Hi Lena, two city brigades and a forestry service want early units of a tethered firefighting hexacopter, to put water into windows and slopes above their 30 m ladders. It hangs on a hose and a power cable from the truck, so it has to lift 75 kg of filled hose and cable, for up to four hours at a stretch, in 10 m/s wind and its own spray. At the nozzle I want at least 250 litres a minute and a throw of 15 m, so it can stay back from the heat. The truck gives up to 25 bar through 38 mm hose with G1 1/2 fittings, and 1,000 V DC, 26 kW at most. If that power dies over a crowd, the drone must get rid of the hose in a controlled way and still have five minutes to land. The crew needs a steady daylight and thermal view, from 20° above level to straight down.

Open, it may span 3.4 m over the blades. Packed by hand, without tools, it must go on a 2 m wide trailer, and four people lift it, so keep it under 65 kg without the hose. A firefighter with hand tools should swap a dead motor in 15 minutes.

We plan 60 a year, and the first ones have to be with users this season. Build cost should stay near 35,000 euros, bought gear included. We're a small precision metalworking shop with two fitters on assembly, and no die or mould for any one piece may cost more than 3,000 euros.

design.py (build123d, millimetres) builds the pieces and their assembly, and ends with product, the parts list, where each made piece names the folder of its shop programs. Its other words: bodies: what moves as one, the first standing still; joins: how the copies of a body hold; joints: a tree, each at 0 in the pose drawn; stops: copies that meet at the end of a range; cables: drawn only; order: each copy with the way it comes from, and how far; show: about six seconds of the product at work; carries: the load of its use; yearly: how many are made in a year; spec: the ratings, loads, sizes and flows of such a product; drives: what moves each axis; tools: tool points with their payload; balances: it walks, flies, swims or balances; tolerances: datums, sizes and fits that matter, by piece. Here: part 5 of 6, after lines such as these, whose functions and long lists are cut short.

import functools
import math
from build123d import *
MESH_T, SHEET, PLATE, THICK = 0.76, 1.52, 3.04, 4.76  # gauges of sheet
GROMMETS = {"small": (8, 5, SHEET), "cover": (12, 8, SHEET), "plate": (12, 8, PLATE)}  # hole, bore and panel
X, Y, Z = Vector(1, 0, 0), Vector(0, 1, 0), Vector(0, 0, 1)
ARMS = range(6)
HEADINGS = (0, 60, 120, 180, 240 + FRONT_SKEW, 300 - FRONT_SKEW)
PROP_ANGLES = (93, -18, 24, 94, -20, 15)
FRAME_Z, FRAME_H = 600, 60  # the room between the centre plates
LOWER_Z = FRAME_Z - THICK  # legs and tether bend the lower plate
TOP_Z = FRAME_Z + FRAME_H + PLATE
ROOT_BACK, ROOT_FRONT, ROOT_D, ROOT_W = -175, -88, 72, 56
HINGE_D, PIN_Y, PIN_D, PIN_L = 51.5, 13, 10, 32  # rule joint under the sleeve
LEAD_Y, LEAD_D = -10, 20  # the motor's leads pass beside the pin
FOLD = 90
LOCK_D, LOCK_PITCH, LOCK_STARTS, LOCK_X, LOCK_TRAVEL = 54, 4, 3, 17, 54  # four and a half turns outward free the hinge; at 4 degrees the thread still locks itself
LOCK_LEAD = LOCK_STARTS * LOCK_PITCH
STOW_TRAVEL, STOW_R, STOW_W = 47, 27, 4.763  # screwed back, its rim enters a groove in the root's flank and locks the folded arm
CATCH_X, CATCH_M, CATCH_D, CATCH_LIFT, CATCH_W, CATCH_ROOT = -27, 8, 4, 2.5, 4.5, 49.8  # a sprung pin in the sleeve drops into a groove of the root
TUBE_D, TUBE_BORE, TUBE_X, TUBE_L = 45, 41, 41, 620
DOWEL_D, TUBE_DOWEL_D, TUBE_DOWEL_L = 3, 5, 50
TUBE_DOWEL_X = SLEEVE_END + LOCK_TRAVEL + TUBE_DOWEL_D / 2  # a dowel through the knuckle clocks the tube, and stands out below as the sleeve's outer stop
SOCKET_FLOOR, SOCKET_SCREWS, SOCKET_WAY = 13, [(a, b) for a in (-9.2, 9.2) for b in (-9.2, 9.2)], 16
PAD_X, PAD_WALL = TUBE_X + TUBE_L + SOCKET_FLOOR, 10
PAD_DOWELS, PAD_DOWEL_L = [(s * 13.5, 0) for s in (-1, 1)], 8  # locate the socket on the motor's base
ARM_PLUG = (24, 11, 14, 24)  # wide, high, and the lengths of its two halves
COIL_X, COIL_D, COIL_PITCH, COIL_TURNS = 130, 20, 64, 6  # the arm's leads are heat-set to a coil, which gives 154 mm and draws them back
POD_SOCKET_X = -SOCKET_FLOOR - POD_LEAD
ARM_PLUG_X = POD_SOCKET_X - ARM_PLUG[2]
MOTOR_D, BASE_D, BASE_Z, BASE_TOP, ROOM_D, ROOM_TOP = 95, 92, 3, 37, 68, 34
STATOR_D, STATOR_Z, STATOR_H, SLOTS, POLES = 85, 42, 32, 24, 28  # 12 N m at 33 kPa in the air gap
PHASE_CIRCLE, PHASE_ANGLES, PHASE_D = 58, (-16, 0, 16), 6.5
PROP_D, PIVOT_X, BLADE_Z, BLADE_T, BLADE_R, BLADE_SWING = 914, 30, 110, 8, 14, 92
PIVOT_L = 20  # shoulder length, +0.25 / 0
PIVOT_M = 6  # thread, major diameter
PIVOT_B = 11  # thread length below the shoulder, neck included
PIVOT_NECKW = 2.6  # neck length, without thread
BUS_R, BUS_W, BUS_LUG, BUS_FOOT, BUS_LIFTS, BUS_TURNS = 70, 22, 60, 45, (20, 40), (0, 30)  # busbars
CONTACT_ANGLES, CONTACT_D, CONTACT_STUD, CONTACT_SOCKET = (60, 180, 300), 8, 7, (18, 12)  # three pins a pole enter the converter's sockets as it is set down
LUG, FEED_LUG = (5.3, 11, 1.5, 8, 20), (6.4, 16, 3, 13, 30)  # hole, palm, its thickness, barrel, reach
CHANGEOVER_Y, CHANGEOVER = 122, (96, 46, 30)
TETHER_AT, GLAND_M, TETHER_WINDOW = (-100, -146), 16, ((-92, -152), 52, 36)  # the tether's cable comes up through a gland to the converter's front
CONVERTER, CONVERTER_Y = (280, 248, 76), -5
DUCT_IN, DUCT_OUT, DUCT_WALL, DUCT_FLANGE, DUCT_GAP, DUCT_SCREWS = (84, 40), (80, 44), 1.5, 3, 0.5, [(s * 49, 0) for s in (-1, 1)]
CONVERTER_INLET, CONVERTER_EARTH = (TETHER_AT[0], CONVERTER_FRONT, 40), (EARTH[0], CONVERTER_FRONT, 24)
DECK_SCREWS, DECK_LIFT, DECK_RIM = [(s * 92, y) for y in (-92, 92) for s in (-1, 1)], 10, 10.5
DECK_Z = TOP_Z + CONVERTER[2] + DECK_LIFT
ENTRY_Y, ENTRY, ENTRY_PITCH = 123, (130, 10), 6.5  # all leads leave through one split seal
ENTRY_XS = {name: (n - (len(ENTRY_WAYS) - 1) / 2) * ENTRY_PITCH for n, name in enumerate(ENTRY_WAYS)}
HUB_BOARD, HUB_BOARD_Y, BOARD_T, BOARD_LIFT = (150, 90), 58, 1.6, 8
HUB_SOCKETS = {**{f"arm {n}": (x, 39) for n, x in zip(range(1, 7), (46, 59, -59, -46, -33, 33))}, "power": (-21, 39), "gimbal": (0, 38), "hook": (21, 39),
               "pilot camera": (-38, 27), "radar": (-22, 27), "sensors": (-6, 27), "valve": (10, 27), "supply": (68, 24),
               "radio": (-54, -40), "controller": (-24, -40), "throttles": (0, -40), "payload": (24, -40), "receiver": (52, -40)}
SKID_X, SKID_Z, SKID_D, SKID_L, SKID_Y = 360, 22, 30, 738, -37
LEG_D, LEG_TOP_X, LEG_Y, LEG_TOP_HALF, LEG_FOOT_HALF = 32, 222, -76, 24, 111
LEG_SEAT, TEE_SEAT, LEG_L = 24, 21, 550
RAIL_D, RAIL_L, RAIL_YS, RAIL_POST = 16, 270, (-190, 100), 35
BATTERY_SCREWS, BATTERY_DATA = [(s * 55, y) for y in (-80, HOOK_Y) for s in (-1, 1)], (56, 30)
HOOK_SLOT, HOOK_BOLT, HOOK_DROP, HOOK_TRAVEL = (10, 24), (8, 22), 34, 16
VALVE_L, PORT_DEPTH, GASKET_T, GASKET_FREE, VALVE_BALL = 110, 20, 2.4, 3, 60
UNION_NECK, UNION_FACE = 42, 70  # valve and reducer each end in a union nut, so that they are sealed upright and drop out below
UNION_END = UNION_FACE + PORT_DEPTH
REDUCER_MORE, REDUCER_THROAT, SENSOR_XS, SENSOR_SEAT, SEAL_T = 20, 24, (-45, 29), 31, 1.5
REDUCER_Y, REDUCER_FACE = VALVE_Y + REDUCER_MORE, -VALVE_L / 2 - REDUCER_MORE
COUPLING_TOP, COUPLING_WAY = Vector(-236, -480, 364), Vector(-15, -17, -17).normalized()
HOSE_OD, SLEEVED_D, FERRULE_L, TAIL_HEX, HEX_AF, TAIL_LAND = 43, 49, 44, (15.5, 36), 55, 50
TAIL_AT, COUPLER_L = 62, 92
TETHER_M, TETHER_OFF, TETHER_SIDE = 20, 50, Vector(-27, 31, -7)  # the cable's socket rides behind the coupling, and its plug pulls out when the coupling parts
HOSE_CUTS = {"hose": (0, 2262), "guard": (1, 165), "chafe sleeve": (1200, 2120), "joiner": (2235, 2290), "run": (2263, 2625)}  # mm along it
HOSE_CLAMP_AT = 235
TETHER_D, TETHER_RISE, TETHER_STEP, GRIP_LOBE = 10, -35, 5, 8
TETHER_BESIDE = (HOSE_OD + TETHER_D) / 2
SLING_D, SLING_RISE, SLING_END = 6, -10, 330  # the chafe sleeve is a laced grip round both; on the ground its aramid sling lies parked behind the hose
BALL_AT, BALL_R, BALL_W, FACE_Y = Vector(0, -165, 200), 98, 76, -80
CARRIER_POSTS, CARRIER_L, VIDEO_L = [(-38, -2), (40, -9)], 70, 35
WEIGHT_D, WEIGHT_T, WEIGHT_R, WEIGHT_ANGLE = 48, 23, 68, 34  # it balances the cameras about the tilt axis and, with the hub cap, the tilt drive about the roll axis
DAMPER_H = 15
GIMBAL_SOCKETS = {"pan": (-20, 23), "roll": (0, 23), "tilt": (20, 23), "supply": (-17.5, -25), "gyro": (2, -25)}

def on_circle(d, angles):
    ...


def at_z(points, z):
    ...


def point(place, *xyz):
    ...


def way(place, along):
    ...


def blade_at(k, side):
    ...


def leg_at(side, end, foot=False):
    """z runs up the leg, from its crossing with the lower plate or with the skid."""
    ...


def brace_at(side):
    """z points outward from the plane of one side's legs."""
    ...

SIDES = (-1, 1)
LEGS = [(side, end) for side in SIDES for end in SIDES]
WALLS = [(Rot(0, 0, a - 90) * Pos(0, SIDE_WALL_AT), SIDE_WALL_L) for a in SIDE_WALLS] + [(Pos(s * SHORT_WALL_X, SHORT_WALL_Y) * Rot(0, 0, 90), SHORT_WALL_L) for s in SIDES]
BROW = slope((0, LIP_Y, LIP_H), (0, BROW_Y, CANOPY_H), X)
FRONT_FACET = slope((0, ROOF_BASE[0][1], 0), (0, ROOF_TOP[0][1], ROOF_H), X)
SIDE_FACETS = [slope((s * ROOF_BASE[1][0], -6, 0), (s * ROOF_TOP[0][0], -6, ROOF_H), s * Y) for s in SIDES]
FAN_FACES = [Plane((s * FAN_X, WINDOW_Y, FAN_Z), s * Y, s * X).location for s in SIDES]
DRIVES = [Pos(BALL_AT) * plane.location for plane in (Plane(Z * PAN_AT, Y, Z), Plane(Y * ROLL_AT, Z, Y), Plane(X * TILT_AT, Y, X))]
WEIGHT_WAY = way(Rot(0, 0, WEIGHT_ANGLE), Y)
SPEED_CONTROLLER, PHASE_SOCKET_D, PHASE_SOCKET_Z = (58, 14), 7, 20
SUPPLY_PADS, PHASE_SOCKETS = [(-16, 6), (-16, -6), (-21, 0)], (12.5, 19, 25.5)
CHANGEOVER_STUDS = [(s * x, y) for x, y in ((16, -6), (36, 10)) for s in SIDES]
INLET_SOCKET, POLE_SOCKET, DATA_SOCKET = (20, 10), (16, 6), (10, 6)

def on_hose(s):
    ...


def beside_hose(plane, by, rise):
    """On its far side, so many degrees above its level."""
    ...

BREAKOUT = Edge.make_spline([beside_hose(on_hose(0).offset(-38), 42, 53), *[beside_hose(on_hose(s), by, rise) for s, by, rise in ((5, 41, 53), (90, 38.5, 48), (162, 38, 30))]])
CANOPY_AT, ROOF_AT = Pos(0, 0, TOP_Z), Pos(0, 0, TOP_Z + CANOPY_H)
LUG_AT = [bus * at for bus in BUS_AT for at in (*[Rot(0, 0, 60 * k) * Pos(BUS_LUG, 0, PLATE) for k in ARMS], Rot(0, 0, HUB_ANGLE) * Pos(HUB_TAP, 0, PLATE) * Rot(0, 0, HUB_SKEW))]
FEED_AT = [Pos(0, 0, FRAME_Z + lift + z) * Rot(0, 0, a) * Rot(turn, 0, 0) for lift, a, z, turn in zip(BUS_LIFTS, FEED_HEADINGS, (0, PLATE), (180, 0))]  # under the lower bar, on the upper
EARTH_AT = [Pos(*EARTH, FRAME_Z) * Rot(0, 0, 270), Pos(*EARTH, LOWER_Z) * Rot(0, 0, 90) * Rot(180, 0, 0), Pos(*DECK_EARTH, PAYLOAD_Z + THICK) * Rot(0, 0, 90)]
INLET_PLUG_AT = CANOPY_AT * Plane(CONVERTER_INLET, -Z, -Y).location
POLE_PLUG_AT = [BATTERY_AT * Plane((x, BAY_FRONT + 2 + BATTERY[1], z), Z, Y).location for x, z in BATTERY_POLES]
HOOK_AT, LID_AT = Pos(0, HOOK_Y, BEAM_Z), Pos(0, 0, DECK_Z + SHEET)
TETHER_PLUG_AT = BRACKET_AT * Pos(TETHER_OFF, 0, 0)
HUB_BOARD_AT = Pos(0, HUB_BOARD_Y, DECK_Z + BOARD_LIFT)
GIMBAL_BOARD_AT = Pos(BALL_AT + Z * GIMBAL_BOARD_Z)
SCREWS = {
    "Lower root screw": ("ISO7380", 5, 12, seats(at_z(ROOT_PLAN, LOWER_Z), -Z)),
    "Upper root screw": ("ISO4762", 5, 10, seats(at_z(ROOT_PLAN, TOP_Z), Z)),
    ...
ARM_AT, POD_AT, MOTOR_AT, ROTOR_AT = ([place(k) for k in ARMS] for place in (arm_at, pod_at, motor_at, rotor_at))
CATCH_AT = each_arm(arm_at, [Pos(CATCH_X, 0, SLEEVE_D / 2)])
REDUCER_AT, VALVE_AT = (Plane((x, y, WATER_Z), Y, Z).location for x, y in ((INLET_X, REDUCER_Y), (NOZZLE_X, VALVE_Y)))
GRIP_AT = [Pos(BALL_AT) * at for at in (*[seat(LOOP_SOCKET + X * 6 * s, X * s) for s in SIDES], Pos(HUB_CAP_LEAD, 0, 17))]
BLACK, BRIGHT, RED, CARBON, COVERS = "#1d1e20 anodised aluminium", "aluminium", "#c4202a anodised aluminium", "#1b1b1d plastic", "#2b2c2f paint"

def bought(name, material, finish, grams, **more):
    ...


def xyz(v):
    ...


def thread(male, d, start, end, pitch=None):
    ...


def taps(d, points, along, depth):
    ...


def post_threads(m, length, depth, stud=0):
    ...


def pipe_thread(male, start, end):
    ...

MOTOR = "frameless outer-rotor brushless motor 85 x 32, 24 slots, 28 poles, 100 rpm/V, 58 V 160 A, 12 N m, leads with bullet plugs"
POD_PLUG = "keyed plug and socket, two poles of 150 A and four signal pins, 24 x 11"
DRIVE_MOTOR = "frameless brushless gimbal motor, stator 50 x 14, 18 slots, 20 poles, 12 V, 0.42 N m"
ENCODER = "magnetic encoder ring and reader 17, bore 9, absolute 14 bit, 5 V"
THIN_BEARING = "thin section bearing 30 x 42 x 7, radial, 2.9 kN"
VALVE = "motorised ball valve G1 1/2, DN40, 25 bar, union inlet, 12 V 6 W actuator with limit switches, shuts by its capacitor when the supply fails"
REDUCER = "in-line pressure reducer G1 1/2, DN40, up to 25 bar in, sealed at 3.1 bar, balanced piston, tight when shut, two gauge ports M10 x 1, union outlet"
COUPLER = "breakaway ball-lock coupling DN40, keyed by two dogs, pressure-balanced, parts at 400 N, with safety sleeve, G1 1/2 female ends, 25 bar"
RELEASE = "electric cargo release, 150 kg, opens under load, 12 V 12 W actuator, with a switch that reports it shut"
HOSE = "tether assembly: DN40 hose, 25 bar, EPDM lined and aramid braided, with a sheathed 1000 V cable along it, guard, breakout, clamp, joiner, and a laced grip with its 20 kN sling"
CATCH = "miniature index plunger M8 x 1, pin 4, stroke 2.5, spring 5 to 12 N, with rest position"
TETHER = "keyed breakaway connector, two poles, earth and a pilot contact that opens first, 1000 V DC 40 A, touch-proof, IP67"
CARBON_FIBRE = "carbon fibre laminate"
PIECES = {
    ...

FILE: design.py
    "Pivot bolt": bought("shoulder screw 8 x 20, M6, ISO 7379, 12.9", "alloy steel 12.9", "blackened steel", 15.1,
                         threads=[thread(True, PIVOT_M, Z * -PIVOT_NECKW, Z * -PIVOT_B)]),
    "Pivot washer": {"bought": "ISO7089 M6", "finish": "blackened steel"}, "Pivot nut": {"bought": "ISO10511 M6", "finish": "blackened steel"}, "Shield stud": {"bought": "STUD M4x12"},
    **{f"{name} nut": {"bought": f"CLINCH M{m}"} for name, m in (("Lug", 5), ("Feed", 6), ("Converter", 5), ("Canopy", 4), ("Antenna", 6), ("Guard", 3), ("Lid", 3), ("Rail", 5))},  # of the hardened grade in 7075
    "Feed lug": bought("tubular cable lug M6 for 50 mm2, with insulating boot", "tinned copper", "tin", 18),
    **{f"{name} contact": bought(f"power contact pin {CONTACT_D} mm, 200 A, with M6 stud and insulating sleeve, {length} long", "silver-plated copper", "silver", grams, threads=[thread(True, 6, Z * 0, Z * -CONTACT_STUD)])
       for name, length, grams in (("Long", 42, 25), ("Short", 22, 16))},
    "Battery plug": bought("keyed right-angle battery plug, one pole, 50 mm2, 500 A for 3 minutes, touch-proof", "plastic", "orange plastic", 45),
    "Battery data plug": bought("keyed right-angle data plug, four pins, IP67", "plastic", "black plastic", 7),
    "Converter plug": bought("keyed right-angle plug, two poles, earth and pilot, 1000 V DC 40 A, touch-proof, IP67", "plastic", "orange plastic", 32),
    "Tether gland": bought("cable gland M16 x 1.5 with strain relief, for 5 to 10 mm, IP68", "plastic", "black plastic", 7, threads=[thread(True, GLAND_M, Z * 0, Z * 10, 1.5)]),
    "Gland nut": bought("gland lock nut M16 x 1.5, 20 across flats", "plastic", "black plastic", 1, threads=[thread(False, GLAND_M, Z * 0, Z * 4, 1.5)]),
    "Tether socket": bought(TETHER, "plastic", "orange plastic", 14, threads=[thread(True, TETHER_M, Z * 0, Z * 12, 1)]), "Tether plug": bought(TETHER, "plastic", "black plastic", 24),
    "Socket nut": bought("thin panel nut M20 x 1, 24 across flats", "brass", "nickel", 6, threads=[thread(False, TETHER_M, Z * 0, Z * 4, 1)]),
    **{f"{name} edge guard": bought(f"rubber grommet for a 112 x 22 slot, {panel} mm panel", "rubber EPDM", "black rubber", 2 + panel, flexible=True) for name, panel in (("Lower", THICK), ("Upper", PLATE))},
    **{f"{kind.capitalize()} grommet": bought(f"rubber grommet, hole {hole}, bore {bore}, {panel:.1f} mm panel", "rubber EPDM", "black rubber", hole / 12, flexible=True) for kind, (hole, bore, panel) in GROMMETS.items()},
    "Hinge pin": bought(f"hardened dowel pin {PIN_D} x {PIN_L}, ISO 8734", "hardened stainless steel", "steel", 19.5),
    "Tube dowel": bought(f"hardened dowel pin {TUBE_DOWEL_D} x {TUBE_DOWEL_L}, ISO 8734", "hardened stainless steel", "blackened steel", 7.6), "Pad dowel": {"bought": f"ISO2338 {DOWEL_D}x{PAD_DOWEL_L}"},
    "Pod socket": bought(POD_PLUG, "plastic", "yellow plastic", 9), "Arm plug": bought(POD_PLUG, "plastic", "yellow plastic", 13),
    "Plug collar": bought("slit foam collar 42 x 20 for a 24 x 11 plug", "foam, closed-cell EPDM", "black rubber", 2),
    "Motor bearing outer": {"bought": "BEARING 6902"}, "Motor bearing inner": {"bought": "BEARING 6902"},
    "Rear bearing outer": {"bought": "BEARING 6802"}, "Rear bearing inner": {"bought": "BEARING 6802"},
    "Front bearing outer": bought(THIN_BEARING, "bearing steel", "steel", 15), "Front bearing inner": bought(THIN_BEARING, "bearing steel", "steel", 10),
    "Hinge bush": bought("flanged plain bush 10 x 12 x 7.5, flange 17, aluminium bronze, 250 MPa", "bronze", "bronze", 2.8),
    "Catch body": bought(CATCH, "stainless steel", "blackened steel", 2, threads=[thread(True, CATCH_M, Z * 0, Z * -3.4, 1)]), "Catch pin": bought(CATCH, "stainless steel", "blackened steel", 3),
    "Arm tube": bought(f"roll-wrapped carbon tube {TUBE_D} x {TUBE_BORE} x {TUBE_L}, drilled", CARBON_FIBRE, CARBON, 265),
    "Leg": bought(f"roll-wrapped carbon tube {LEG_D} x {LEG_D - 4} x {LEG_L}", CARBON_FIBRE, CARBON, 160),
    "Skid": bought(f"roll-wrapped carbon tube {SKID_D} x {SKID_D - 4} x {SKID_L}", CARBON_FIBRE, CARBON, 200),
    "Rail": bought(f"roll-wrapped carbon tube {RAIL_D} x {RAIL_D - 4} x {RAIL_L}", CARBON_FIBRE, CARBON, 37),
    "Stator stack": bought(MOTOR, "laminated silicon steel", "steel", 530), "Stator coils": bought(MOTOR, "enamelled copper wire", "copper", 280),
    "Magnet ring": bought(MOTOR, "steel ring with neodymium magnets", "#1d1e20 paint", 310),
    "Speed controller": bought("potted field-oriented speed controller, 14 cells, 80 V 160 A, PWM throttle input and CAN telemetry", "potted circuit board", "black plastic", 125),
    "Wave washer": bought("wave washer 15.2 x 19 for bearing preload, 1.4 free", "spring steel", "steel", 0.3, flexible=True),
    "Shaft washer": bought("large washer M6, 18 x 1.6, ISO 7093", "stainless steel", "stainless steel", 2.8),
    "Hanger washer": bought("thick washer M6, 17 x 3, DIN 7349", "stainless steel", "stainless steel", 4.6),
    "Blade washer": bought("PTFE washer 8.4 x 24 x 1", "PTFE", "black plastic", 0.9),
    "Frame post": bought("hexagon standoff M4 x 60, female-female, aluminium", "aluminium", BLACK, 6, threads=post_threads(4, FRAME_H, 10)),
    "Board standoff": {"bought": f"STANDOFF M3x{BOARD_LIFT}"},
    "Deck post": bought(f"insulating hexagon standoff M4 x {DECK_LIFT}, male-female, with brass threads", "glass-filled polyamide", "black plastic", 2, threads=post_threads(4, DECK_LIFT, 8, 6)),
    "Cable seal": bought("split cable entry seal for a 130 x 10 slot, 19 ways, IP65", "rubber EPDM", "black rubber", 10, flexible=True),
    "Lid gasket": bought("self-adhesive foam strip 3.5 x 3, closed-cell EPDM", "foam, closed-cell EPDM", "black rubber", 2),
    "Breather": bought("self-adhesive membrane vent 12 mm, IP67", "polyester fleece with an acrylic adhesive ring", "white plastic", 0.1),
    "Hook body": bought(RELEASE, "aluminium case", BLACK, 185), "Hook bolt": bought(RELEASE, "hardened stainless steel", "steel", 9),
    "Carrier post": bought("hexagon standoff M3 x 70, male-female, aluminium", "aluminium", BRIGHT, 5, threads=post_threads(3, CARRIER_L, 8, 5)),
    "Video post": bought("hexagon standoff M3 x 35, male-female, aluminium", "aluminium", BRIGHT, 2.5, threads=post_threads(3, VIDEO_L, 8, 6)),
    "Video unit": bought("three-channel video encoder with Ethernet output, rangefinder port and stabilising gyro, 12 V 6 W", "aluminium case", "dark grey paint", 110),
    "Rail spacer": bought(f"aluminium spacer 5.3 x 10 x {RAIL_POST}", "aluminium", BLACK, 5.3),
    "Low insulator": bought(f"busbar insulator M4 x {BUS_LIFTS[0]}", "glass-filled polyester", "red plastic", 6, threads=post_threads(4, BUS_LIFTS[0], 6)),
    "Tall insulator": bought(f"busbar insulator M4 x {BUS_LIFTS[1]}", "glass-filled polyester", "red plastic", 11, threads=post_threads(4, BUS_LIFTS[1], 6)),
    "Lug": bought("ring terminal M5 for 10 mm2, with insulating boot", "tinned copper", "tin", 4),
    "Changeover": bought("battery switch module 60 V: solid-state disconnect with precharge, 500 A fuse, 20 A charge limiter, brake chopper, remote-off output, and CAN for current, fuse and switch", "aluminium case", "grey plastic", 380),
    "Converter": bought("fan-cooled tether converter 1000 V DC to 58 V 480 A, remote on and off, CAN for load and temperature, floating output sockets, IP65, fused", "aluminium case", "#55585c paint", 9000,
                        threads=taps(4, at_z(DECK_SCREWS, CONVERTER[2]), -Z, 10) + [t for at in FAN_FACES for t in taps(3, [point(at, *p) for p in DUCT_SCREWS], way(at, -Z), 8)]),
    "Battery": bought("lithium battery pack 14S 51.8 V 22 Ah, 25 C, with protection board, thermistor, CAN for cell volts, charge and temperature, blind inserts and handle", "lithium cells in a case",
                      "black plastic", 6000, threads=taps(5, at_z(BATTERY_SCREWS, 0), Z, 10)),
    "Flight controller": bought("flight controller with triple inertial sensors, barometer and compass, two CAN ports, 5 V 3 W", "aluminium case", "dark grey paint", 90),
    "Radio": bought("fan-cooled data and video radio, 12 V 10 W", "aluminium case", "dark grey paint", 95),
    "Satellite receiver": bought("dual-antenna RTK satellite receiver, 5 V 1.5 W", "plastic case", "black plastic", 45),
    "Antenna": bought("helical stub antenna with M6 stud", "plastic", "black plastic", 22, threads=[thread(True, 6, Z * 0, Z * -8)]),
    "Stop button": bought("latching stop button M16 x 1, two contacts, 60 V 1 A, IP67", "plastic", "red plastic", 16, threads=[thread(True, 16, Z * 0, Z * -13, 1)]),
    "Button nut": bought("thin switch nut M16 x 1, 19 across flats", "brass", "nickel", 4, threads=[thread(False, 16, Z * 0, Z * 4, 1)]),
    "Radar": bought("77 GHz obstacle radar, 12 V 2 W, CAN", "plastic case", "#55575b plastic", 45),
    "Pilot camera": bought("pilot's camera with lamp and hood, 12 V 3 W", "aluminium case", "#35363a paint", 55),
    "Range sensor": bought("laser range sensor 14 mm, 5 V 0.5 W", "plastic case", "dark grey plastic", 6),
    "Pressure sensor": bought("pressure sensor M10 x 1, 40 bar, 5 V", "stainless steel", "stainless steel", 30, threads=[thread(True, 10, Z * 0, Z * -10, 1)]),
    "Sensor washer": bought("bonded seal M10, 10.7 x 16 x 1.5, nitrile, 400 bar", "stainless steel", "stainless steel", 1.2),
    "Reducer body": bought(REDUCER, "aluminium", "#2f5fa8 paint", 600, threads=pipe_thread(False, X * REDUCER_FACE, X * (REDUCER_FACE + PORT_DEPTH))
                           + [thread(False, 10, (x, 0, SENSOR_SEAT), (x, 0, SENSOR_SEAT - 11), 1) for x in SENSOR_XS]),
    "Reducer nut": bought(REDUCER, "aluminium", BRIGHT, 58, threads=pipe_thread(False, X * (UNION_END - 2), X * UNION_FACE)),
    "Valve body": bought(VALVE, "aluminium", "#2f5fa8 paint", 620, threads=pipe_thread(False, X * -VALVE_L / 2, X * (PORT_DEPTH - VALVE_L / 2))),
    "Valve nut": bought(VALVE, "aluminium", BRIGHT, 58, threads=pipe_thread(False, X * (UNION_END - 2), X * UNION_FACE)),
    "Valve ball": bought(VALVE, "stainless steel", "stainless steel", 190),
    "Gasket": bought("flat gasket G1 1/2, 47 x 38 x 3, EPDM", "rubber EPDM", "black rubber", 2.1),
    "Lead": bought("ribbed pressure hose DN40, 38 x 43, 25 bar, EPDM with aramid braid and a wire helix against kinking", "rubber EPDM", "black rubber", 190),
    "Coupler socket": bought(COUPLER, "aluminium", BRIGHT, 170, threads=pipe_thread(False, Z * 0, Z * PORT_DEPTH)),
    "Coupler sleeve": bought(COUPLER, "nickel-plated brass", "#b9ad94 nickel", 210),
    "Coupler plug": bought(COUPLER, "aluminium", BRIGHT, 85, threads=pipe_thread(False, Z * COUPLER_L, Z * (COUPLER_L - PORT_DEPTH))),
    "Hose guard": bought(HOSE, "rubber EPDM", "black rubber", 50), "Breakout sleeve": bought(HOSE, "rubber EPDM", "black rubber", 90),
    "Hose": bought(HOSE, "rubber EPDM", "#c8323a rubber", 700), "Hose clamp": bought(HOSE, "stainless steel", "stainless steel", 90),
    "Chafe sleeve": bought(HOSE, "rubber EPDM", "#2a2b2e rubber", 300),
    "Hose joiner": bought(HOSE, "aluminium", BRIGHT, 90), "Hose run": bought(HOSE, "rubber EPDM", "#c8323a rubber", 110),
    "Damper": bought("rubber buffer mount 15 x 15 M4, two studs 10 mm", "steel plates bonded to a buffer", "black rubber", 8,
                     threads=[thread(True, 4, Z * 0, Z * -10), thread(True, 4, Z * DAMPER_H, Z * (DAMPER_H + 10))]),
    "Gimbal plug": bought("keyed 20-pin gimbal connector, 12 V 7 A, CAN and Ethernet", "plastic", "dark grey plastic", 14),
    "Drive stator": bought(DRIVE_MOTOR, "laminated silicon steel, copper", "copper", 118), "Drive rotor": bought(DRIVE_MOTOR, "steel ring with neodymium magnets", "nickel", 46),
    "Lead grommet": bought("silicone sleeve 3.2 x 5 x 6.5", "silicone", "black rubber", 0.1),
    "Loop grommet": bought("rubber cable grip sleeve 12 x 14 x 10", "rubber EPDM", "black rubber", 0.5),
    "Trunk grommet": bought("silicone sleeve 9 x 14 x 4.5", "silicone", "black rubber", 0.5),
    "Pod sleeve": bought("silicone sleeve 14 x 16 x 23", "silicone", "black rubber", 1.2),
    "Drive nut": bought("slotted round nut M14 x 1", "steel", "steel", 5, threads=[thread(False, 14, Z * 0, Z * 5, 1)]),
    "Encoder ring": bought(ENCODER, "bonded ferrite", "dark grey plastic", 1), "Encoder reader": bought(ENCODER, "circuit board", "green", 4),
    "Zoom window": bought("coated glass window 63.4 x 2", "glass", "clear", 16), "Wide window": bought("coated glass window 51.4 x 2", "glass", "clear", 10),
    "Thermal window": bought("germanium window 43.4 x 2", "germanium", "#d8d8dc plastic", 16), "Range window": bought("coated glass window 23.4 x 43.4 x 2", "glass", "clear", 5),
    **{name: bought(what, "aluminium case, glass", "#141518 paint", grams, threads=taps(3, [(0, s * 11, 0) for s in SIDES], Z, 6)) for name, what, grams in (
        ("Zoom camera", "zoom camera module 1920 x 1080, 12 V 4 W", 190), ("Wide camera", "wide-angle camera module 1920 x 1080, 12 V 2 W", 80),
        ("Thermal camera", "radiometric thermal camera module 640 x 480, 12 V 1.5 W", 95), ("Rangefinder", "laser rangefinder module, 12 V 1 W", 40))},
}


def copies(name, count=1, first=0):
    return [f"{name}-{n + 1}" for n in range(first, first + count)]


def of(k, *names):
    """The copies that belong to arm or drive k; a pair is a name and how many each has."""
    return [c for name in names for c in (copies(name[0], name[1], k * name[1]) if isinstance(name, tuple) else copies(name, 1, k))]


def one(*names):
    return [f"{name}-1" for name in names]


def blade_of(k, side):
    return f"{('Left', 'Right')[k % 2]} blade-{k // 2 * 2 + side + 1}"


def drive_case(k):
    return of(k, "Drive housing", "Drive cap", "Drive stator", "Front bearing outer", "Rear bearing outer", "Encoder reader", "Lead grommet", ("Drive screw", 3))


def drive_output(k):
    return of(k, "Drive shaft", "Drive rotor", "Front bearing inner", "Rear bearing inner", "Drive nut", "Encoder ring", ("Flange screw", 4))


CAMERAS, GLASSES = one("Zoom camera", "Wide camera", "Thermal camera", "Rangefinder"), one("Zoom window", "Wide window", "Thermal window", "Range window")
HOSE_PARTS = one("Hose", "Hose guard", "Breakout sleeve", "Hose clamp", "Chafe sleeve", "Hose joiner", "Hose run")
PLATE_NUTS = copies("Converter nut", 4) + copies("Canopy nut", 6) + copies("Antenna nut", 2)
DECK_NUTS = copies("Board standoff", 4) + copies("Lid nut", 10)
BODIES = {
    "frame": one("Lower plate"),
    "pan arm": one("Pan arm", "Trunk grommet") + copies("Loop grommet", 2) + drive_output(0) + drive_case(1),
    "roll yoke": one("Roll yoke") + drive_output(1) + drive_case(2),
    "camera ball": one("Ball shell", "Hub cap", "Counterweight", "Face plate", "Camera carrier", "Video unit") + ["Loop grommet-3"] + drive_output(2) + CAMERAS + GLASSES + copies("Carrier post", 2)
                   + copies("Video post", 2) + copies("Hub cap screw", 3) + copies("Face screw", 4) + copies("Camera screw", 10),
    "valve ball": one("Valve ball"),
    "hook bolt": one("Hook bolt"),
}
JOINS = [
    *[[a, b, "glue"] for n in range(4) for a, b in (of(n, "Leg", "Leg socket"), of(n, "Leg", "Skid tee"), (f"Skid-{n // 2 + 1}", f"Skid tee-{n + 1}"))],
    *[[f"Skid cap-{n + 1}", f"Skid-{n // 2 + 1}", "press"] for n in range(4)],
    *[[f"Leg brace-{n + 1}", f"Leg-{n // 2 * 2 + m}", "clamp"] for n in range(4) for m in (1, 2)],
    *[[nut, f"Busbar-{n + 1}", "press"] for n in (0, 1) for nut in of(n, ("Lug nut", 7), ("Feed nut", 4))],
    *[[a, b, "press"] for b, held in (("Upper plate-1", PLATE_NUTS), ("Avionics deck-1", DECK_NUTS), ("Bay floor-1", copies("Shield stud", 2)),
                                      ("Payload deck-1", copies("Rail nut", 8)), ("Side guard-1", copies("Guard nut", 4)), ("Side guard-2", copies("Guard nut", 4, 4))) for a in held],
    *[[f"Rail clamp-{n + 1}", f"Rail-{n % 4 // 2 + 1}", "clamp"] for n in range(8)],
    *[[f"Rail hanger-{n + 1}", f"Rail-{n // 2 + 1}", "glue"] for n in range(4)],
    *[[a, "Canopy roof-1", "glue"] for a in one("Front mesh") + copies("Side mesh", 2)],
    *[[a, "Avionics deck-1", "glue"] for a in one("Flight controller", "Radio", "Satellite receiver")],  # foam pads
    *[[a, "Face plate-1", "glue"] for a in GLASSES],
    *[[a, b, "glue"] for a, b in zip(copies("Loop grommet", 3), one("Pan arm", "Pan arm", "Hub cap"))],
    *[one(a, b) + ["glue"] for a, b in (("Radar", "Radar bracket"), ("Range sensor", "Nozzle shroud"), ("Gimbal plug", "Damper plate"), ("Counterweight", "Ball shell"), ("Trunk grommet", "Pan arm"),
                                         ("Lid gasket", "Avionics lid"), ("Breather", "Avionics deck"))],
    *[one(a, b) + ["weld"] for a, b in (("Pipe nipple", "Return pipe"), ("Return pipe", "Cross pipe"), ("Cross pipe", "Barrel"))], ["Barrel-1", "Pipe nipple-2", "weld"],
    ["Pipe hanger-2", "Return pipe-1", "glue"], ["Pipe hanger-4", "Barrel-1", "glue"],
    *[of(n, "Tie loop", "Housing cover") + ["weld"] for n in range(2)], one("Tether eye", "Housing cover") + ["weld"],
    one("Inlet", "Lead") + ["press"], one("Hose tail", "Lead") + ["press"], ["Hose tail-2", "Hose-1", "press"],
    *[[f"{name} ferrule-1", held, "crimp"] for name, both in (("Inlet", one("Inlet", "Lead")), ("Lead", one("Hose tail", "Lead")), ("Hose", ["Hose tail-2", "Hose-1"])) for held in both],
    one("Hose joiner", "Hose") + ["crimp"], one("Hose joiner", "Hose run") + ["crimp"], one("Hose clamp", "Hose") + ["clamp"],
    *[one(a, b) + ["glue"] for a, b in (("Hose guard", "Hose"), ("Chafe sleeve", "Hose"), ("Breakout sleeve", "Hose guard"))],  # shrunk on with a hot-melt lining
]
JOINTS, STOPS, DRIVEN = [], [], []
ALIGNED = [(HEADINGS[k] - PROP_ANGLES[k] + 90) % 180 - 90 for k in ARMS]  # each propeller along its arm
UNLOCKED = 360 * LOCK_TRAVEL / LOCK_LEAD
STOWED = 360 * STOW_TRAVEL / LOCK_LEAD
for k in ARMS:
    n, nxt, third = k + 1, (k + 1) % 6, (k + 2) % 6
    BODIES[f"arm {n}"] = of(k, "Arm knuckle", ("Hinge bush", 2), "Arm tube", "Tube dowel", ("Collar half", 2), ("Collar screw", 2), "Motor socket", ("Pinch screw", 2), "Clock screw", ("Socket screw", 4), ("Pad dowel", 2),
                            "Pod sleeve", "Pod socket", "Arm plug", "Motor base", "Base cover", ("Cover screw", 4), "Speed controller", "Stator stack", "Stator coils", ("Motor bearing outer", 2), "Outer spacer",
                            "Plug collar", ("Boss screw", 2)) + [f"Lead liner-{2 * n}"]
    BODIES[f"sleeve {n}"] = of(k, "Lock sleeve", "Catch body")
    BODIES[f"catch {n}"] = of(k, "Catch pin")
    BODIES[f"rotor {n}"] = of(k, "Bell cap", "Magnet ring", "Motor shaft", "Inner spacer", "Wave washer", ("Motor bearing inner", 2), "Shaft washer", "Shaft screw", "Prop hub", "Hub plate", ("Hub screw", 4),
                              ("Pivot bolt", 2), ("Pivot nut", 2), ("Pivot washer", 2), ("Blade washer", 4))
    JOINS += [of(k, a, b) + [how] for a, b, how in (("Hinge pin", "Arm root", "press"), ("Arm tube", "Arm knuckle", "glue"), ("Motor socket", "Arm tube", "clamp"), ("Stator stack", "Motor base", "glue"),
                                                    ("Tube dowel", "Arm knuckle", "glue"), ("Plug collar", "Arm plug", "glue"), ("Plug collar", "Arm tube", "press"), ("Speed controller", "Base cover", "glue"),
                                                    ("Pod sleeve", "Motor socket", "glue"), ("Magnet ring", "Bell cap", "glue"), ("Motor shaft", "Bell cap", "press"))]
    JOINS += [[a, f"{b}-{n}", how] for name, b, how in (("Hinge bush", "Arm knuckle", "press"), ("Collar half", "Arm tube", "clamp"), ("Motor bearing outer", "Motor base", "glue"),
                                                        ("Motor bearing inner", "Motor shaft", "glue"), ("Pad dowel", "Motor base", "press")) for a in of(k, (name, 2))]
    JOINS += [[liner, held, "glue"] for liner, held in zip(of(k, ("Lead liner", 2)), of(k, "Arm root", "Arm knuckle"))]
    # The arms are folded together: one reaches its stop only when the next is half way round.
    room = {f"catch {n}": CATCH_LIFT, f"catch {nxt + 1}": CATCH_LIFT, f"lock {n}": UNLOCKED, f"lock {nxt + 1}": UNLOCKED, **{f"rotor {j + 1}": ALIGNED[j] for j in (k, nxt, third)}, f"fold {nxt + 1}": FOLD / 2}
    JOINTS += [
        {"name": f"fold {n}", "type": "hinge", "on": "frame", "moves": f"arm {n}", "at": xyz(point(ARM_AT[k], 0, PIN_Y, 0)), "axis": xyz(way(ARM_AT[k], Z * 100)), "range": [0, FOLD], "after": room,
         "holds_by": of(k, "Lock sleeve", "Arm root")},
        {"name": f"lock {n}", "type": "screw", "on": f"arm {n}", "moves": f"sleeve {n}", "at": xyz(ARM_AT[k].position), "axis": xyz(way(ARM_AT[k], X * 100)), "pitch": LOCK_LEAD, "range": [0, UNLOCKED],
         "after": {f"catch {n}": CATCH_LIFT}},
        {"name": f"catch {n}", "type": "slide", "on": f"sleeve {n}", "moves": f"catch {n}", "at": xyz(CATCH_AT[k].position), "axis": xyz(way(ARM_AT[k], Z * 100)), "range": [0, CATCH_LIFT]},
        {"name": f"rotor {n}", "type": "hinge", "on": f"arm {n}", "moves": f"rotor {n}", "at": xyz(point(MOTOR_AT[k], 0, 0, STATOR_Z)), "axis": xyz(way(MOTOR_AT[k], Z * 100))},
    ]
    STOPS += [{"joint": f"fold {n}", "at": a, "between": of(k, "Arm knuckle", "Arm root")} for a in (0, FOLD)]
    STOPS += [{"joint": f"catch {n}", "at": a, "between": of(k, "Catch pin", "Catch body")} for a in (0, CATCH_LIFT)]
    STOPS += [{"joint": f"lock {n}", "at": a, "between": of(k, "Lock sleeve", stop)} for a, stop in ((0, "Arm root"), (UNLOCKED, "Tube dowel"))]
    DRIVEN.append({"joint": f"rotor {n}", "by": of(k, "Stator stack", "Magnet ring"), "rated": 12, "peak": 14.4, "speed": 29400, "brake": False})
    for side in (0, 1):
        name = f"blade {n}{'ab'[side]}"
        BODIES[name] = [blade_of(k, side)]
        JOINTS.append({"name": name, "type": "hinge", "on": f"rotor {n}", "moves": name, "at": xyz(blade_at(k, side).position), "axis": xyz(way(MOTOR_AT[k], Z * 100)), "range": [-BLADE_SWING, BLADE_SWING],
                       "holds_by": [f"Blade washer-{4 * k + side + 1}", blade_of(k, side)]})
        STOPS += [{"joint": name, "at": s * BLADE_SWING, "between": [blade_of(k, side), f"Prop hub-{n}"]} for s in SIDES]
for k, (name, on, moves, axis, travel) in enumerate((("pan", "frame", "pan arm", Z, [-150, 150]), ("roll", "pan arm", "roll yoke", Y, [-40, 40]), ("tilt", "roll yoke", "camera ball", -X, [-110, 30]))):
    JOINTS.append({"name": name, "type": "hinge", "on": on, "moves": moves, "at": xyz(DRIVES[k].position), "axis": xyz(axis), "range": travel})
    DRIVEN.append({"joint": name, "by": of(k, "Drive stator", "Drive rotor"), "rated": 0.42, "peak": 0.6, "speed": 90, "brake": False})
    JOINS += [of(k, a, b) + [how] for a, b, how in (("Drive stator", "Drive housing", "glue"), ("Drive rotor", "Drive shaft", "glue"), ("Front bearing outer", "Drive housing", "glue"),
                                                    ("Front bearing inner", "Drive shaft", "glue"), ("Rear bearing outer", "Drive cap", "glue"), ("Rear bearing inner", "Drive shaft", "glue"),
                                                    ("Encoder ring", "Drive nut", "glue"), ("Encoder reader", "Drive cap", "glue"), ("Lead grommet", "Drive cap", "glue"))]
JOINTS.append({"name": "valve", "type": "hinge", "on": "frame", "moves": "valve ball", "at": xyz(VALVE_AT.position), "axis": [0, 0, 1], "range": [0, 90]})
DRIVEN.append({"joint": "valve", "by": one("Valve body", "Valve ball"), "rated": 10, "peak": 12, "speed": 18, "brake": True})
JOINTS.append({"name": "hook", "type": "slide", "on": "frame", "moves": "hook bolt", "at": xyz(point(HOOK_AT, 0, 0, -HOOK_DROP)), "axis": [1, 0, 0], "range": [0, HOOK_TRAVEL]})
STOPS += [{"joint": "hook", "at": a, "between": one("Hook bolt", "Hook body")} for a in (0, HOOK_TRAVEL)]
DRIVEN.append({"joint": "hook", "by": one("Hook body", "Hook bolt"), "rated": 250, "peak": 300, "speed": 20, "brake": True})  # its lead screw locks itself


# ---------------------------------------------------------------- Order of assembly
def put(names, coming=None, travel=40):
    return {"put": names, **({"from": [round(c, 6) + 0 for c in coming.normalized()], "travel": travel} if coming is not None else {})}


def drive_in(name, count=None, first=0):
    """Steps for screws, those that point the same way together."""
    _, _, length, places = SCREWS[name]
    steps = {}
    for n in range(first, first + (count or len(places))):
        out = way(places[n], Z)
        steps.setdefault(tuple(xyz(out)), put([], out, length + 2))["put"].append(f"{name}-{n + 1}")
    return list(steps.values())


def group(name, *steps):
    return {"group": name, "steps": [s for step in steps for s in (step if isinstance(step, list) else [step])]}

def arm_steps(k):
    out, up, side = (way(ARM_AT[k], v) for v in (X, Z, Y))
    n, shaft = k + 1, way(MOTOR_AT[k], Z)
    bearings = [[f"Motor bearing {r}-{2 * k + i}" for r in ("outer", "inner")] for i in (1, 2)]
    return [
        group(f"knuckle {n}", put(of(k, "Arm knuckle")), put([f"Hinge bush-{2 * k + 1}"], -up, 30), put([f"Hinge bush-{2 * k + 2}"], up, 30), put([f"Lead liner-{2 * n}"], -out, 35)),
        put([f"Lead liner-{2 * n - 1}"], out, 40), put([f"@knuckle {n}"], out, 30), put(of(k, "Hinge pin"), up, 45),
        {**put(of(k, "Lock sleeve"), out, 144), "lead": LOCK_LEAD, "at": xyz(ARM_AT[k].position)}, put(of(k, "Catch body", "Catch pin"), up, 8), put(of(k, "Arm tube"), out, 65), put(of(k, "Tube dowel"), -up, 52),
        group(f"bell {n}", put(of(k, "Bell cap")), put(of(k, "Motor shaft"), shaft, 65), put(of(k, "Inner spacer"), -shaft, 55), put(of(k, "Wave washer"), -shaft, 45)),
        group(f"controller {n}", put(of(k, "Base cover")), put(of(k, "Speed controller"), shaft, 5)),
        group(f"pod {n}", put(of(k, "Motor base")), put(of(k, ("Pad dowel", 2)), -out, 10), put(bearings[1], -shaft, 75), put(of(k, "Outer spacer"), -shaft, 70), put(bearings[0], -shaft, 45),
              put(of(k, "Stator stack", "Stator coils", "Magnet ring"), shaft, 40), put([f"@bell {n}"], shaft, 45), put(of(k, "Shaft washer"), -shaft, 35), drive_in("Shaft screw", 1, k),
              put([f"@controller {n}"], -shaft, 30), drive_in("Cover screw", 4, 4 * k), put(of(k, "Motor socket"), -out, 15), drive_in("Socket screw", 4, 4 * k),
              put(of(k, "Pod sleeve"), -out, 80)),
        # The arm's leads go in from the tube's end, lugs first. Their plug is drawn out of it, mated with the pod's, and pushed back in its collar; the pod follows.
        group(f"plug {n}", put(of(k, "Pod socket", "Arm plug")), put(of(k, "Plug collar"), -out, 30)), put([f"@plug {n}"], out, 125),
        put([f"@pod {n}"], out, 60), *drive_in("Clock screw", 1, k), *drive_in("Pinch screw", 2, 2 * k),
        put([f"Collar half-{2 * k + 1}"], -side, 30), put([f"Collar half-{2 * k + 2}"], side, 30), *drive_in("Collar screw", 2, 2 * k), *drive_in("Boss screw", 2, 2 * k),
    ]


def propeller_steps(k):
    up = way(MOTOR_AT[k], Z)
    return [
        group(f"propeller {k + 1}", put(of(k, "Prop hub")), put(copies("Blade washer", 2, 4 * k), up, 15), put([blade_of(k, 0), blade_of(k, 1)], up, 15),
              put(copies("Blade washer", 2, 4 * k + 2), up, 5), put(of(k, "Hub plate"), up, 5), put(of(k, ("Pivot bolt", 2)), up, PIVOT_L + PIVOT_B + 2),
              put(of(k, ("Pivot washer", 2)), -up, 15), put(of(k, ("Pivot nut", 2)), -up, 15)),
        put([f"@propeller {k + 1}"], up, 10), *drive_in("Hub screw", 4, 4 * k),
    ]


def drive_steps(k):
    back = way(DRIVES[k], Z)
    return group(f"drive {k + 1}", put(of(k, "Drive housing")), put(of(k, "Front bearing outer", "Front bearing inner"), -back, 10), put(of(k, "Drive shaft"), -back, 50),
                 put(of(k, "Drive stator", "Drive rotor"), back, 40), put(of(k, "Drive cap"), back, 15), put(of(k, "Rear bearing outer", "Rear bearing inner", "Lead grommet"), back, 20),
                 put(of(k, "Drive nut"), back, 12), put(of(k, "Encoder ring"), back, 8), put(of(k, "Encoder reader"), back, 5))


ORDER = [
    put(one("Lower plate")), *[put([f"Leg socket-{n}"], -Z, 10) for n in range(1, 5)], *drive_in("Leg screw"),
    *[put(of(n, name), -way(leg_at(*leg), Z), travel) for n, leg in enumerate(LEGS) for name, travel in (("Leg", 70), ("Skid tee", 45))],
    put(copies("Skid", 2), -Y, 620), put(["Skid cap-1", "Skid cap-3"], -Y, 55), put(["Skid cap-2", "Skid cap-4"], Y, 55),
    *[put([f"Leg brace-{2 * n + half}"], way(brace_at(s), out), 25) for n, s in enumerate(SIDES) for half, out in ((1, Z), (2, -Z))], *drive_in("Brace screw"),
    put(copies("Arm root", 6), Z, 10), *drive_in("Lower root screw"), put(copies("Frame post", 6) + copies("Wall post", 2), Z, 10), *drive_in("Lower post screw"),
    *[step for k in ARMS for step in arm_steps(k)],  # before the busbars, to which their leads are then bolted
    put(copies("Low insulator", 3) + copies("Tall insulator", 3), Z, 10), *drive_in("Insulator screw"),
    *[step for n, (name, lug_side) in enumerate((("Long contact", -Z), ("Short contact", Z))) for step in (
        group(f"busbar {n + 1}", put(of(n, "Busbar")), put(of(n, ("Lug nut", 7)) + copies("Feed nut", 3, 4 * n), -Z, 5), put(copies("Feed nut", 1, 4 * n + 3), -lug_side, 5),
              put(of(n, "Feed lug"), lug_side, 10), drive_in("Feed screw", 1, n), put(copies(name, 3), Z, 10)),
        put([f"@busbar {n + 1}"], Z, 50), *drive_in("Busbar screw", 3, 3 * n), put(of(n, ("Lug", 7)), Z, 30), *drive_in("Lug screw", 7, 7 * n))],
    put(one("Changeover", "Lower edge guard") + ["Lug-15"], Z, 10), *drive_in("Changeover screw"), *drive_in("Earth screw", 1), put(["Lug-16"], -Z, 12), put(copies("Changeover nut", 2) + one("Earth nut"), -Z, 10),
    put(one("Tether gland"), -Z, 20), put(one("Gland nut"), Z, 14),
    group("radar", put(one("Radar bracket")), put(one("Radar"), -Y, 15)),
    group("nose", put(one("Nose wall")), put(["Small grommet-1"], Y, 6), put(one("Pilot camera") + ["@radar"], -Y, 10), drive_in("Pilot camera screw"), drive_in("Radar screw"), put(copies("Nose nut", 4), Y, 12)),
    put(["@nose"], -Y, 45), *drive_in("Nose screw"),
    group("socket", put(one("Socket bracket")), put(one("Tether socket", "Tether plug"), COUPLING_WAY, 20), put(one("Socket nut"), -COUPLING_WAY, 16)),
    group("lead", put(one("Lead")), put(one("Inlet ferrule"), Y, 50), put(one("Inlet"), Y, 60),  # swaged on the bench
          put(one("Lead ferrule"), COUPLING_WAY, 70), put(["@socket"], COUPLING_WAY, 10), put(one("Hose tail"), COUPLING_WAY, 60)),
    group("reducer", put(one("Reducer body", "Reducer nut")), put(copies("Sensor washer", 2), Z, 5), put(copies("Pressure sensor", 2), Z, 12)),
    group("water loop", put(one("Cross pipe")), put(one("Return pipe", "Barrel"), -Y, 50), put(["Pipe hanger-2", "Pipe hanger-4"], -Y, 80), put(copies("Pipe nipple", 2), -Y, 10),
          put(["Gasket-2", "Gasket-4"], -Y, 25), put(["@reducer"], -Y, 25), put(one("Valve body", "Valve ball", "Valve nut"), -Y, 25), put(["Gasket-1", "Gasket-3"], -Y, 25),
          put(["Pipe hanger-1", "Pipe hanger-3"], -Y, 10), put(one("Inlet housing", "Nozzle housing"), Z, 125), put(["@lead"], -Y, 45), put(one("Nozzle"), -Y, 45), put(copies("Hanger spacer", 8), Z, 10)),
    group("battery bay", put(one("Bay floor")), put(copies("Shield stud", 2), Z, 14), put(copies("Damper", 4), -Z, 12), put(copies("Damper nut", 4), Z, 10),
          put(one("Battery case") + copies("Bay post", 4), Z, 10), put(one("Battery"), -Y, 270), drive_in("Lower bay screw"), put(one("Battery door"), -Y, 20), drive_in("Door screw"), drive_in("Latch screw"),
          put(one("Hook beam"), -Z, 10), drive_in("Beam screw"), put(one("Hook body", "Hook bolt"), -Z, 10), drive_in("Hook screw")),
    *[group(f"rail {n + 1}", put(of(n, "Rail")), *[put([f"Rail hanger-{2 * n + m + 1}"], X * s, 35) for m, s in enumerate(SIDES)]) for n in (0, 1)],
    group("payload", put(one("Payload deck")), put(copies("Rail nut", 8), -Z, 5), put(["Lug-17"], Z, 5), drive_in("Earth screw", 1, 1), put(["Earth nut-2"], -Z, 12),
          put(["@battery bay"], -Z, 10), drive_in("Upper bay screw"), put(copies("Rail clamp", 4), Z, 10), put(["@rail 1", "@rail 2"], Z, 15), put(copies("Rail clamp", 4, 4), Z, 15), drive_in("Clamp screw"),
          drive_in("Payload screw"), put(["@water loop"], -Z, 290), put(copies("Hanger washer", 4), Z, 5), drive_in("Hanger screw"), put(copies("Clamp cap", 4), Z, 10), put(copies("Rail spacer", 8), Z, 10)),
    put(["@payload"], -Z, 100), *drive_in("Rail screw"),
    group("left cover", put(["Housing cover-1"]), put(one("Tie loop", "Tether eye"), -Z, 10)), group("right cover", put(["Housing cover-2"]), put(["Tie loop-2"], -Z, 10), put(one("Cover grommet"), -Z, 10)),
    put(["@left cover", "@right cover"], -Z, 10), *drive_in("Housing screw"), put(one("Spray shield"), -Z, 50), put(copies("Shield nut", 2), -Z, 10),
    put(one("Strap eye"), -Y, 45), group("shroud", put(one("Nozzle shroud")), put(one("Range sensor"), -Y, 28)), put(["@shroud"], -Y, 45), *drive_in("Shroud screw"),
    put(copies("Side wall", 3) + copies("Short wall", 2), Z, 70), *[put(of(n, "Plate grommet"), way(WALLS[2 * n][0], Y), 8) for n in (0, 1)],
    group("upper plate", put(one("Upper plate")), put(PLATE_NUTS, -Z, 5), put(one("Upper edge guard"), Z, 7)), put(["@upper plate"], Z, 10), *drive_in("Upper root screw"), *drive_in("Upper post screw"),
    put(one("Converter"), Z, 20), *drive_in("Converter screw"), put(one("Converter plug"), -Y, 14),
    *[put(of(n, "Air duct"), X * s, 10) for n, s in enumerate(SIDES)], *drive_in("Duct screw"), put(copies("Deck post", 4), Z, 10),
    group("deck", put(one("Avionics deck")), put(DECK_NUTS, -Z, 10), put(one("Breather", "Cable seal"), Z, 8)), put(["@deck"], Z, 10), *drive_in("Deck screw"),
    put(one("Flight controller", "Radio", "Satellite receiver"), Z, 10), put(one("Hub board"), Z, 10), *drive_in("Hub board screw"), put(copies("Antenna", 4), Z, 12),
    group("lid", put(one("Avionics lid")), put(one("Lid gasket"), -Z, 5)), put(["@lid"], Z, 32), *drive_in("Lid screw"),
    group("canopy", put(one("Canopy roof")), put(one("Front mesh"), FRONT_FACET.z_dir, 5), *[put(of(n, "Side mesh"), facet.z_dir, 5) for n, facet in enumerate(SIDE_FACETS)],
          put(one("Canopy nose", "Canopy shell"), -Z, 10), drive_in("Roof screw"), put(one("Front panel"), BROW.z_dir, 5), drive_in("Panel screw"),
          *[group(f"guard {n + 1}", put(of(n, "Side guard")), put(of(n, ("Guard nut", 4)), -X * s, 5)) for n, s in enumerate(SIDES)], put(["@guard 1", "@guard 2"], -Z, 90),
          drive_in("Guard screw"), put(one("Stop button"), Y, 30), put(one("Button nut"), -Y, 28)),
    put(["@canopy"], Z, 130), *drive_in("Canopy screw"),
    group("gimbal",
          group("yoke", put(one("Roll yoke")), drive_steps(1), put(["@drive 2"], Y, 10), drive_in("Flange screw", 4, 4), drive_steps(2), put(["@drive 3"], -X, 35), drive_in("Drive screw", 3, 6)),
          put(one("Pan arm")), put(one("Trunk grommet"), Z, 10), drive_steps(0), put(["@drive 1"], Z, 10), drive_in("Flange screw", 4), put(["@yoke"], -Y, 35), drive_in("Drive screw", 3, 3),
          put(one("Ball shell"), -X, 20), drive_in("Flange screw", 4, 8),
          {"put": one("Counterweight"), "path": [xyz(WEIGHT_WAY * -WEIGHT_R), xyz(Y * -130)]}, put(one("Hub cap"), -X, 10), drive_in("Hub cap screw"),
          *[put(of(n, "Loop grommet"), way(at, Z), 12) for n, at in enumerate(GRIP_AT)],
          group("cameras", put(one("Camera carrier")), put(CAMERAS + copies("Carrier post", 2), -Y, 10), drive_in("Camera screw", 8), put(copies("Video post", 2), Y, 10),
                put(one("Video unit"), Y, 5), drive_in("Camera screw", 2, 8)),
          group("face", put(one("Face plate")), put(GLASSES, -Y, 8), put(["@cameras"], Y, 10)), put(["@face"], -Y, 145), drive_in("Face screw"),
          put(one("Pan housing"), Z, 55), drive_in("Drive screw", 3), put(one("Gimbal board"), Z, 22), drive_in("Gimbal board screw"),
          put(one("Damper plate"), Z, 10), drive_in("Pan housing screw"), put(one("Gimbal plug") + ["Plate grommet-3"], Z, 10)),
    put(["@gimbal"], -Z, 30), put(copies("Damper nut", 4, 4), -Z, 10),
    put(["Gasket-5"], COUPLING_WAY, 10), put(one("Coupler socket", "Coupler sleeve", "Coupler plug"), COUPLING_WAY, 25), put(["Gasket-6"], COUPLING_WAY, 25),
    group("hose", put(HOSE_PARTS), put(one("Hose ferrule"), -COUPLING_WAY, 50), put(["Hose tail-2"], -COUPLING_WAY, 60)), put(["@hose"], COUPLING_WAY, 25),
    *[step for k in ARMS for step in propeller_steps(k)], {"put": one("Battery data plug"), "path": [xyz(Y * 8), xyz(Z * -90)]}, put(copies("Battery plug", 2), Y, 150),
]


# ---------------------------------------------------------------- Cables
def cable(d, finish, *stations):
    """Stations are points on the frame, or (body, point)."""
    stations = [(s[0], Vector(s[1])) if isinstance(s, tuple) and isinstance(s[0], str) else ("frame", Vector(s)) for s in stations]
    p = [at for _, at in stations]
    legs = [(b - a).normalized() / (b - a).length for a, b in zip(p, p[1:])]
    ways = [legs[0], *(a + b for a, b in zip(legs, legs[1:])), legs[-1]]
    return {"d": d, "finish": finish, "through": [[body, xyz(at), xyz(w.normalized())] for (body, at), w in zip(stations, ways)]}


def through_arm(k, dy, dz, lane):
    """From the root's mouth, through the liners and along the tube to the arm's plug. Of the coil's 154 mm the fold draws out 35, and the plug needs 120 to leave the tube."""
    turns = [(COIL_X + COIL_PITCH * n / 4, y, z) for n, (y, z) in enumerate(on_circle(COIL_D, range(180, 180 + COIL_TURNS * 360 + 1, 90)))]
    fixed = [point(ARM_AT[k], x, y + dy, dz) for x, y in ((ROOT_BACK - 18, 0), (ROOT_BACK + 25, 0), (-60, LEAD_Y), (-32, LEAD_Y), (-12, LEAD_Y))]
    moving = [point(ARM_AT[k], x, y + dy, z + dz) for x, y, z in ((12, LEAD_Y, 0), (45, LEAD_Y, 0), (TUBE_DOWEL_X, LEAD_Y, 0), *turns)]
    return fixed + [(f"arm {k + 1}", p) for p in (*moving, point(POD_AT[k], ARM_PLUG_X - ARM_PLUG[3], lane, 0))]


def in_pod(k, dy, dz, pad):
    """A speed controller's own lead, from its socket in the tube."""
    run = [point(POD_AT[k], *p) for p in ((POD_SOCKET_X, dy, 0.7 * dz), (-40, dy, dz), (-SOCKET_FLOOR, dy, dz), (PAD_WALL, dy, dz))]
    return [(f"arm {k + 1}", p) for p in (*run, point(MOTOR_AT[k], *pad, BASE_Z + SPEED_CONTROLLER[1] + 2))]


def out_of(lug):
    return [point(lug, x, 0, LUG[3] / 2) for x in (LUG[4], LUG[4] + 12)]


HUB_TOP_Z = HUB_BOARD_AT.position.Z + BOARD_T


def hub_plug(name, rise=6):
    return point(HUB_BOARD_AT, *HUB_SOCKETS[name], BOARD_T + rise)


def gimbal_plug(name, rise=6):
    return point(GIMBAL_BOARD_AT, *GIMBAL_SOCKETS[name], BOARD_T + rise)


def through_seal(name):
    return [(ENTRY_XS[name], ENTRY_Y, DECK_Z + z) for z in (14, 4, -8)]


def down_from_hub(name, lane, plug=None):
    """From a socket of the hub board, through the seal and down behind the converter."""
    plug, x = plug or hub_plug(name), ENTRY_XS[name]
    arch = [(plug.X + (x - plug.X) * u, plug.Y + (ENTRY_Y - plug.Y) * u, HUB_TOP_Z + z) for u, z in ((0.12, 15), (0.5, 20), (0.86, 15))]
    return [plug, *arch, *through_seal(name), (lane, 132, TOP_Z + 36), (lane, 132, TOP_Z + 8), (lane, 128, FRAME_Z + 53)]


def down_to_payload(x):
    return [(x, 102, FRAME_Z + 39), (x, 86, FRAME_Z + 24), (x, 82, LOWER_Z - 12)]


def at_ball(*offset):
    return BALL_AT + Vector(*offset)


# Rails
#   1,000 V DC, 27 A: sheathed cable along the hose -> breakout -> breakaway plug and socket -> gland -> converter's plug and fused inlet. The pilot contact has the ground station switch off
#   before the poles part. Earth goes by the same way to the converter's case, and on by straps to the lower plate and the payload deck, which carries the water loop.
#   58 V, 420 A at full payload, 480 A at most: converter -> three pins of 200 A a pole -> busbars.
#   The 14-cell battery floats on the bus at 4.14 V a cell, so that it stays full: plugs -> changeover -> 50 mm2 silicone leads -> centres of the busbars. It adds up to 500 A in a gust,
#   and takes the rotors' braking current. If the tether's supply fails it carries the full hose for half a minute (44 V needed, 470 to 500 A). Within that time the controller
#   sinks to clear ground by the truck, and opens the hook just above it:
#   an actuator, still to be fitted, must then part coupling and plug, and the empty aircraft (7 kW, 130 A) has seven minutes to land.
#   On the hub board, behind a surge clamp and each behind its own fuse: from stages that bear 100 V, 5 V for the flight controller alone, 12 V for the radio alone and 5 V for the satellite receiver
#   alone; 12 V, 5 A for the gimbal's motors (it bears 85 V); and 12 V, 3.3 A for the payload (160 V), with a fuse for each socket and from it 5 V for the sensors.
# Loads
#   Rotor motors 1-6: three plugged phase leads each from the speed controller below, which takes two 10 mm2 leads from the busbars (70 A on average, 145 A for seconds; 160 A in the phases)
#   and a throttle line of its own from the hub board, all through the plug in the tube. The drive CAN in the same lead only brings their telemetry back, at 250 kbit/s.
#   Battery, changeover and converter report on the drive CAN: cell volts, charge and temperature, fuse, switch and current, load and heat. The hub board measures the bus.
#   The controller doesn't arm unless the battery is full, switched in and carrying a test pulse.
#   Pan, roll and tilt motors and their encoders: drivers on the gimbal board, 12 V, 1 A each and 1.5 A peak; the pan lead lies in the housing, the roll lead under the pan arm,
#   the tilt lead in the right loop. The gimbal takes two 12 V rails, Ethernet and the payload CAN, which it shares with the radar only, from the hub board through its plug.
#   Cameras and rangefinder: a lead each to the video unit in the ball, whose 12 V, Ethernet and gyro line lie in the left loop; the gyro's line ends on the gimbal board, Ethernet at the radio.
#   Valve and hook, 12 V: switched on the hub board. The range sensor shares the valve's lead. Pressure sensors, radar and pilot's camera: a socket each.
#   Flight controller, satellite receiver and radio: hub board, joined by serial lines of their own; four coaxial leads reach the antennas. The fans belong to converter and radio.
#   Stop button, also the main switch: it opens the changeover, which takes the battery off and turns the converter's output off. The bus, and with it every drive, is then dead,
#   and the valve shuts itself. No rotor or gimbal motor has a brake.
CABLES = []
SIGNAL_WAYS = [[(95, 80, 650), (130, 15, 638)], [(52, 112, 646)], [(-52, 112, 646)], [(-95, 80, 650), (-130, 15, 638)], [(-88, 70, 654), (-112, -10, 650), (-130, -62, 638)], [(88, 70, 654), (112, -10, 650), (130, -62, 638)]]
for k, lane in enumerate((31, 38, -38, -31, -24, 24)):
    CABLES += [cable(4, "grey rubber", *down_from_hub(f"arm {k + 1}", lane), *SIGNAL_WAYS[k], *through_arm(k, 4.8, 0, 0)), cable(4, "grey rubber", *in_pod(k, 0, 4.5, SUPPLY_PADS[2]))]
    for pole, (finish, s) in enumerate((("black rubber", -1), ("red rubber", 1))):
        CABLES += [cable(6.5, finish, *out_of(LUG_AT[7 * pole + k]), *through_arm(k, -1.5, s * 3.6, s * 7)), cable(6.5, finish, *in_pod(k, s * 3.6, -1, SUPPLY_PADS[1 - pole]))]
    for a, y in zip(PHASE_ANGLES, PHASE_SOCKETS):  # each phase lead has a quarter turn of slack, and is plugged in with the cover hanging below the base
        hole = on_circle(PHASE_CIRCLE, [a])[0]
        lead = [(*hole, STATOR_Z - 3), (*hole, ROOM_TOP - 1), (*on_circle(y + PHASE_CIRCLE / 2, [a / 2 + 32])[0], PHASE_SOCKET_Z + 2), (6, y, PHASE_SOCKET_Z), (-2, y, PHASE_SOCKET_Z)]
        CABLES.append(cable(4.5, "black rubber", *[(f"arm {k + 1}", point(MOTOR_AT[k], *p)) for p in lead]))
TETHER_WAY = [(300, 0), *[(s, 0) for s in range(380, 2141, 80)], *[(s, 0.8) for s in HOSE_CUTS["joiner"]], *[(s, 0) for s in range(2385, HOSE_CUTS["run"][1] + 1, 80)]]
FEED_WAYS = [[(15, 57, 615), (16, 80, 628), (16, 98, 640)], [(-27, 52, 649), (-24, 85, 647)]]
for pole, (finish, s) in enumerate((("black rubber", 1), ("red rubber", -1))):
    bus_stud, battery_stud = (Vector(x, CHANGEOVER_Y + y, FRAME_Z + CHANGEOVER[2] + 11) for x, y in CHANGEOVER_STUDS[1 - pole::2])
    plug = point(POLE_PLUG_AT[1 - pole], 22, 0, POLE_SOCKET[1] + 9)
    CABLES += [cable(13, finish, *[point(FEED_AT[pole], x, 0, FEED_LUG[3] / 2) for x in (FEED_LUG[4], FEED_LUG[4] + 8)], *FEED_WAYS[pole], bus_stud),
               cable(13, finish, plug, plug + Z * 20, (plug.X, 79, 570), (plug.X, 81, FRAME_Z + 6), (s * 34, 96, FRAME_Z + 35), (s * 36, 116, FRAME_Z + 42), battery_stud)]
CABLES += [
    # tether cable along the hose and through the breakout to its plug, and from the socket through the gland to the converter; earth straps
    cable(TETHER_D, "black rubber", *[beside_hose(on_hose(s), TETHER_BESIDE + step * TETHER_STEP, TETHER_RISE) for s, step in TETHER_WAY[::-1]],
          *[beside_hose(on_hose(s), by, rise) for s, by, rise in ((HOSE_CLAMP_AT, TETHER_BESIDE + TETHER_STEP + 1, -8), (200, 35, 14))], *[BREAKOUT @ (n / 6) for n in range(6, -1, -1)],
          BREAKOUT @ 0 - COUPLING_WAY * 25, *[point(TETHER_PLUG_AT, 0, 0, z) for z in (-70, -39)]),
    cable(TETHER_D, "black rubber", *[point(TETHER_PLUG_AT, x, 0, z) for x, z in ((0, 16), (-2, 40), (-12, 80))], (-222, -418, 403), (-191, -345, 423), (-195, -285, 432), (-198, -240, 446), (-188, -214, 468),
          (-170, -202, 486), (-163, -200, 506), (-160, -197, 532), (-152, -175, 548), (-128, -154, 546), (-106, -147, 553), *[(*TETHER_AT, z) for z in (LOWER_Z - 22, FRAME_Z + 12)],
          (TETHER_AT[0], -146.5, TOP_Z), point(INLET_PLUG_AT, 26, 0, INLET_SOCKET[1] + 7.5)),
    # the grip's sling, with its eye for the hook
    cable(SLING_D, "black rubber", *[beside_hose(on_hose(s), (HOSE_OD + SLING_D) / 2, SLING_RISE + rise) for s, rise in (
        *[(s, 0) for s in range(HOSE_CUTS["chafe sleeve"][0], SLING_END + 100, -80)], (SLING_END + 90, 0), (SLING_END + 30, 2), (SLING_END, 20), (SLING_END + 30, 38), (SLING_END + 90, 10))]),
    cable(4, "green rubber", point(CANOPY_AT, *CONVERTER_EARTH) - Y * 8, (-73, -150, TOP_Z + 16), (-76, -160, TOP_Z - 4), (-73, -170, 622), *out_of(EARTH_AT[0])[::-1]),
    cable(4, "green rubber", *out_of(EARTH_AT[1]), (-76, -82, 578), (-90, -92, 545), *out_of(EARTH_AT[2])[::-1]),
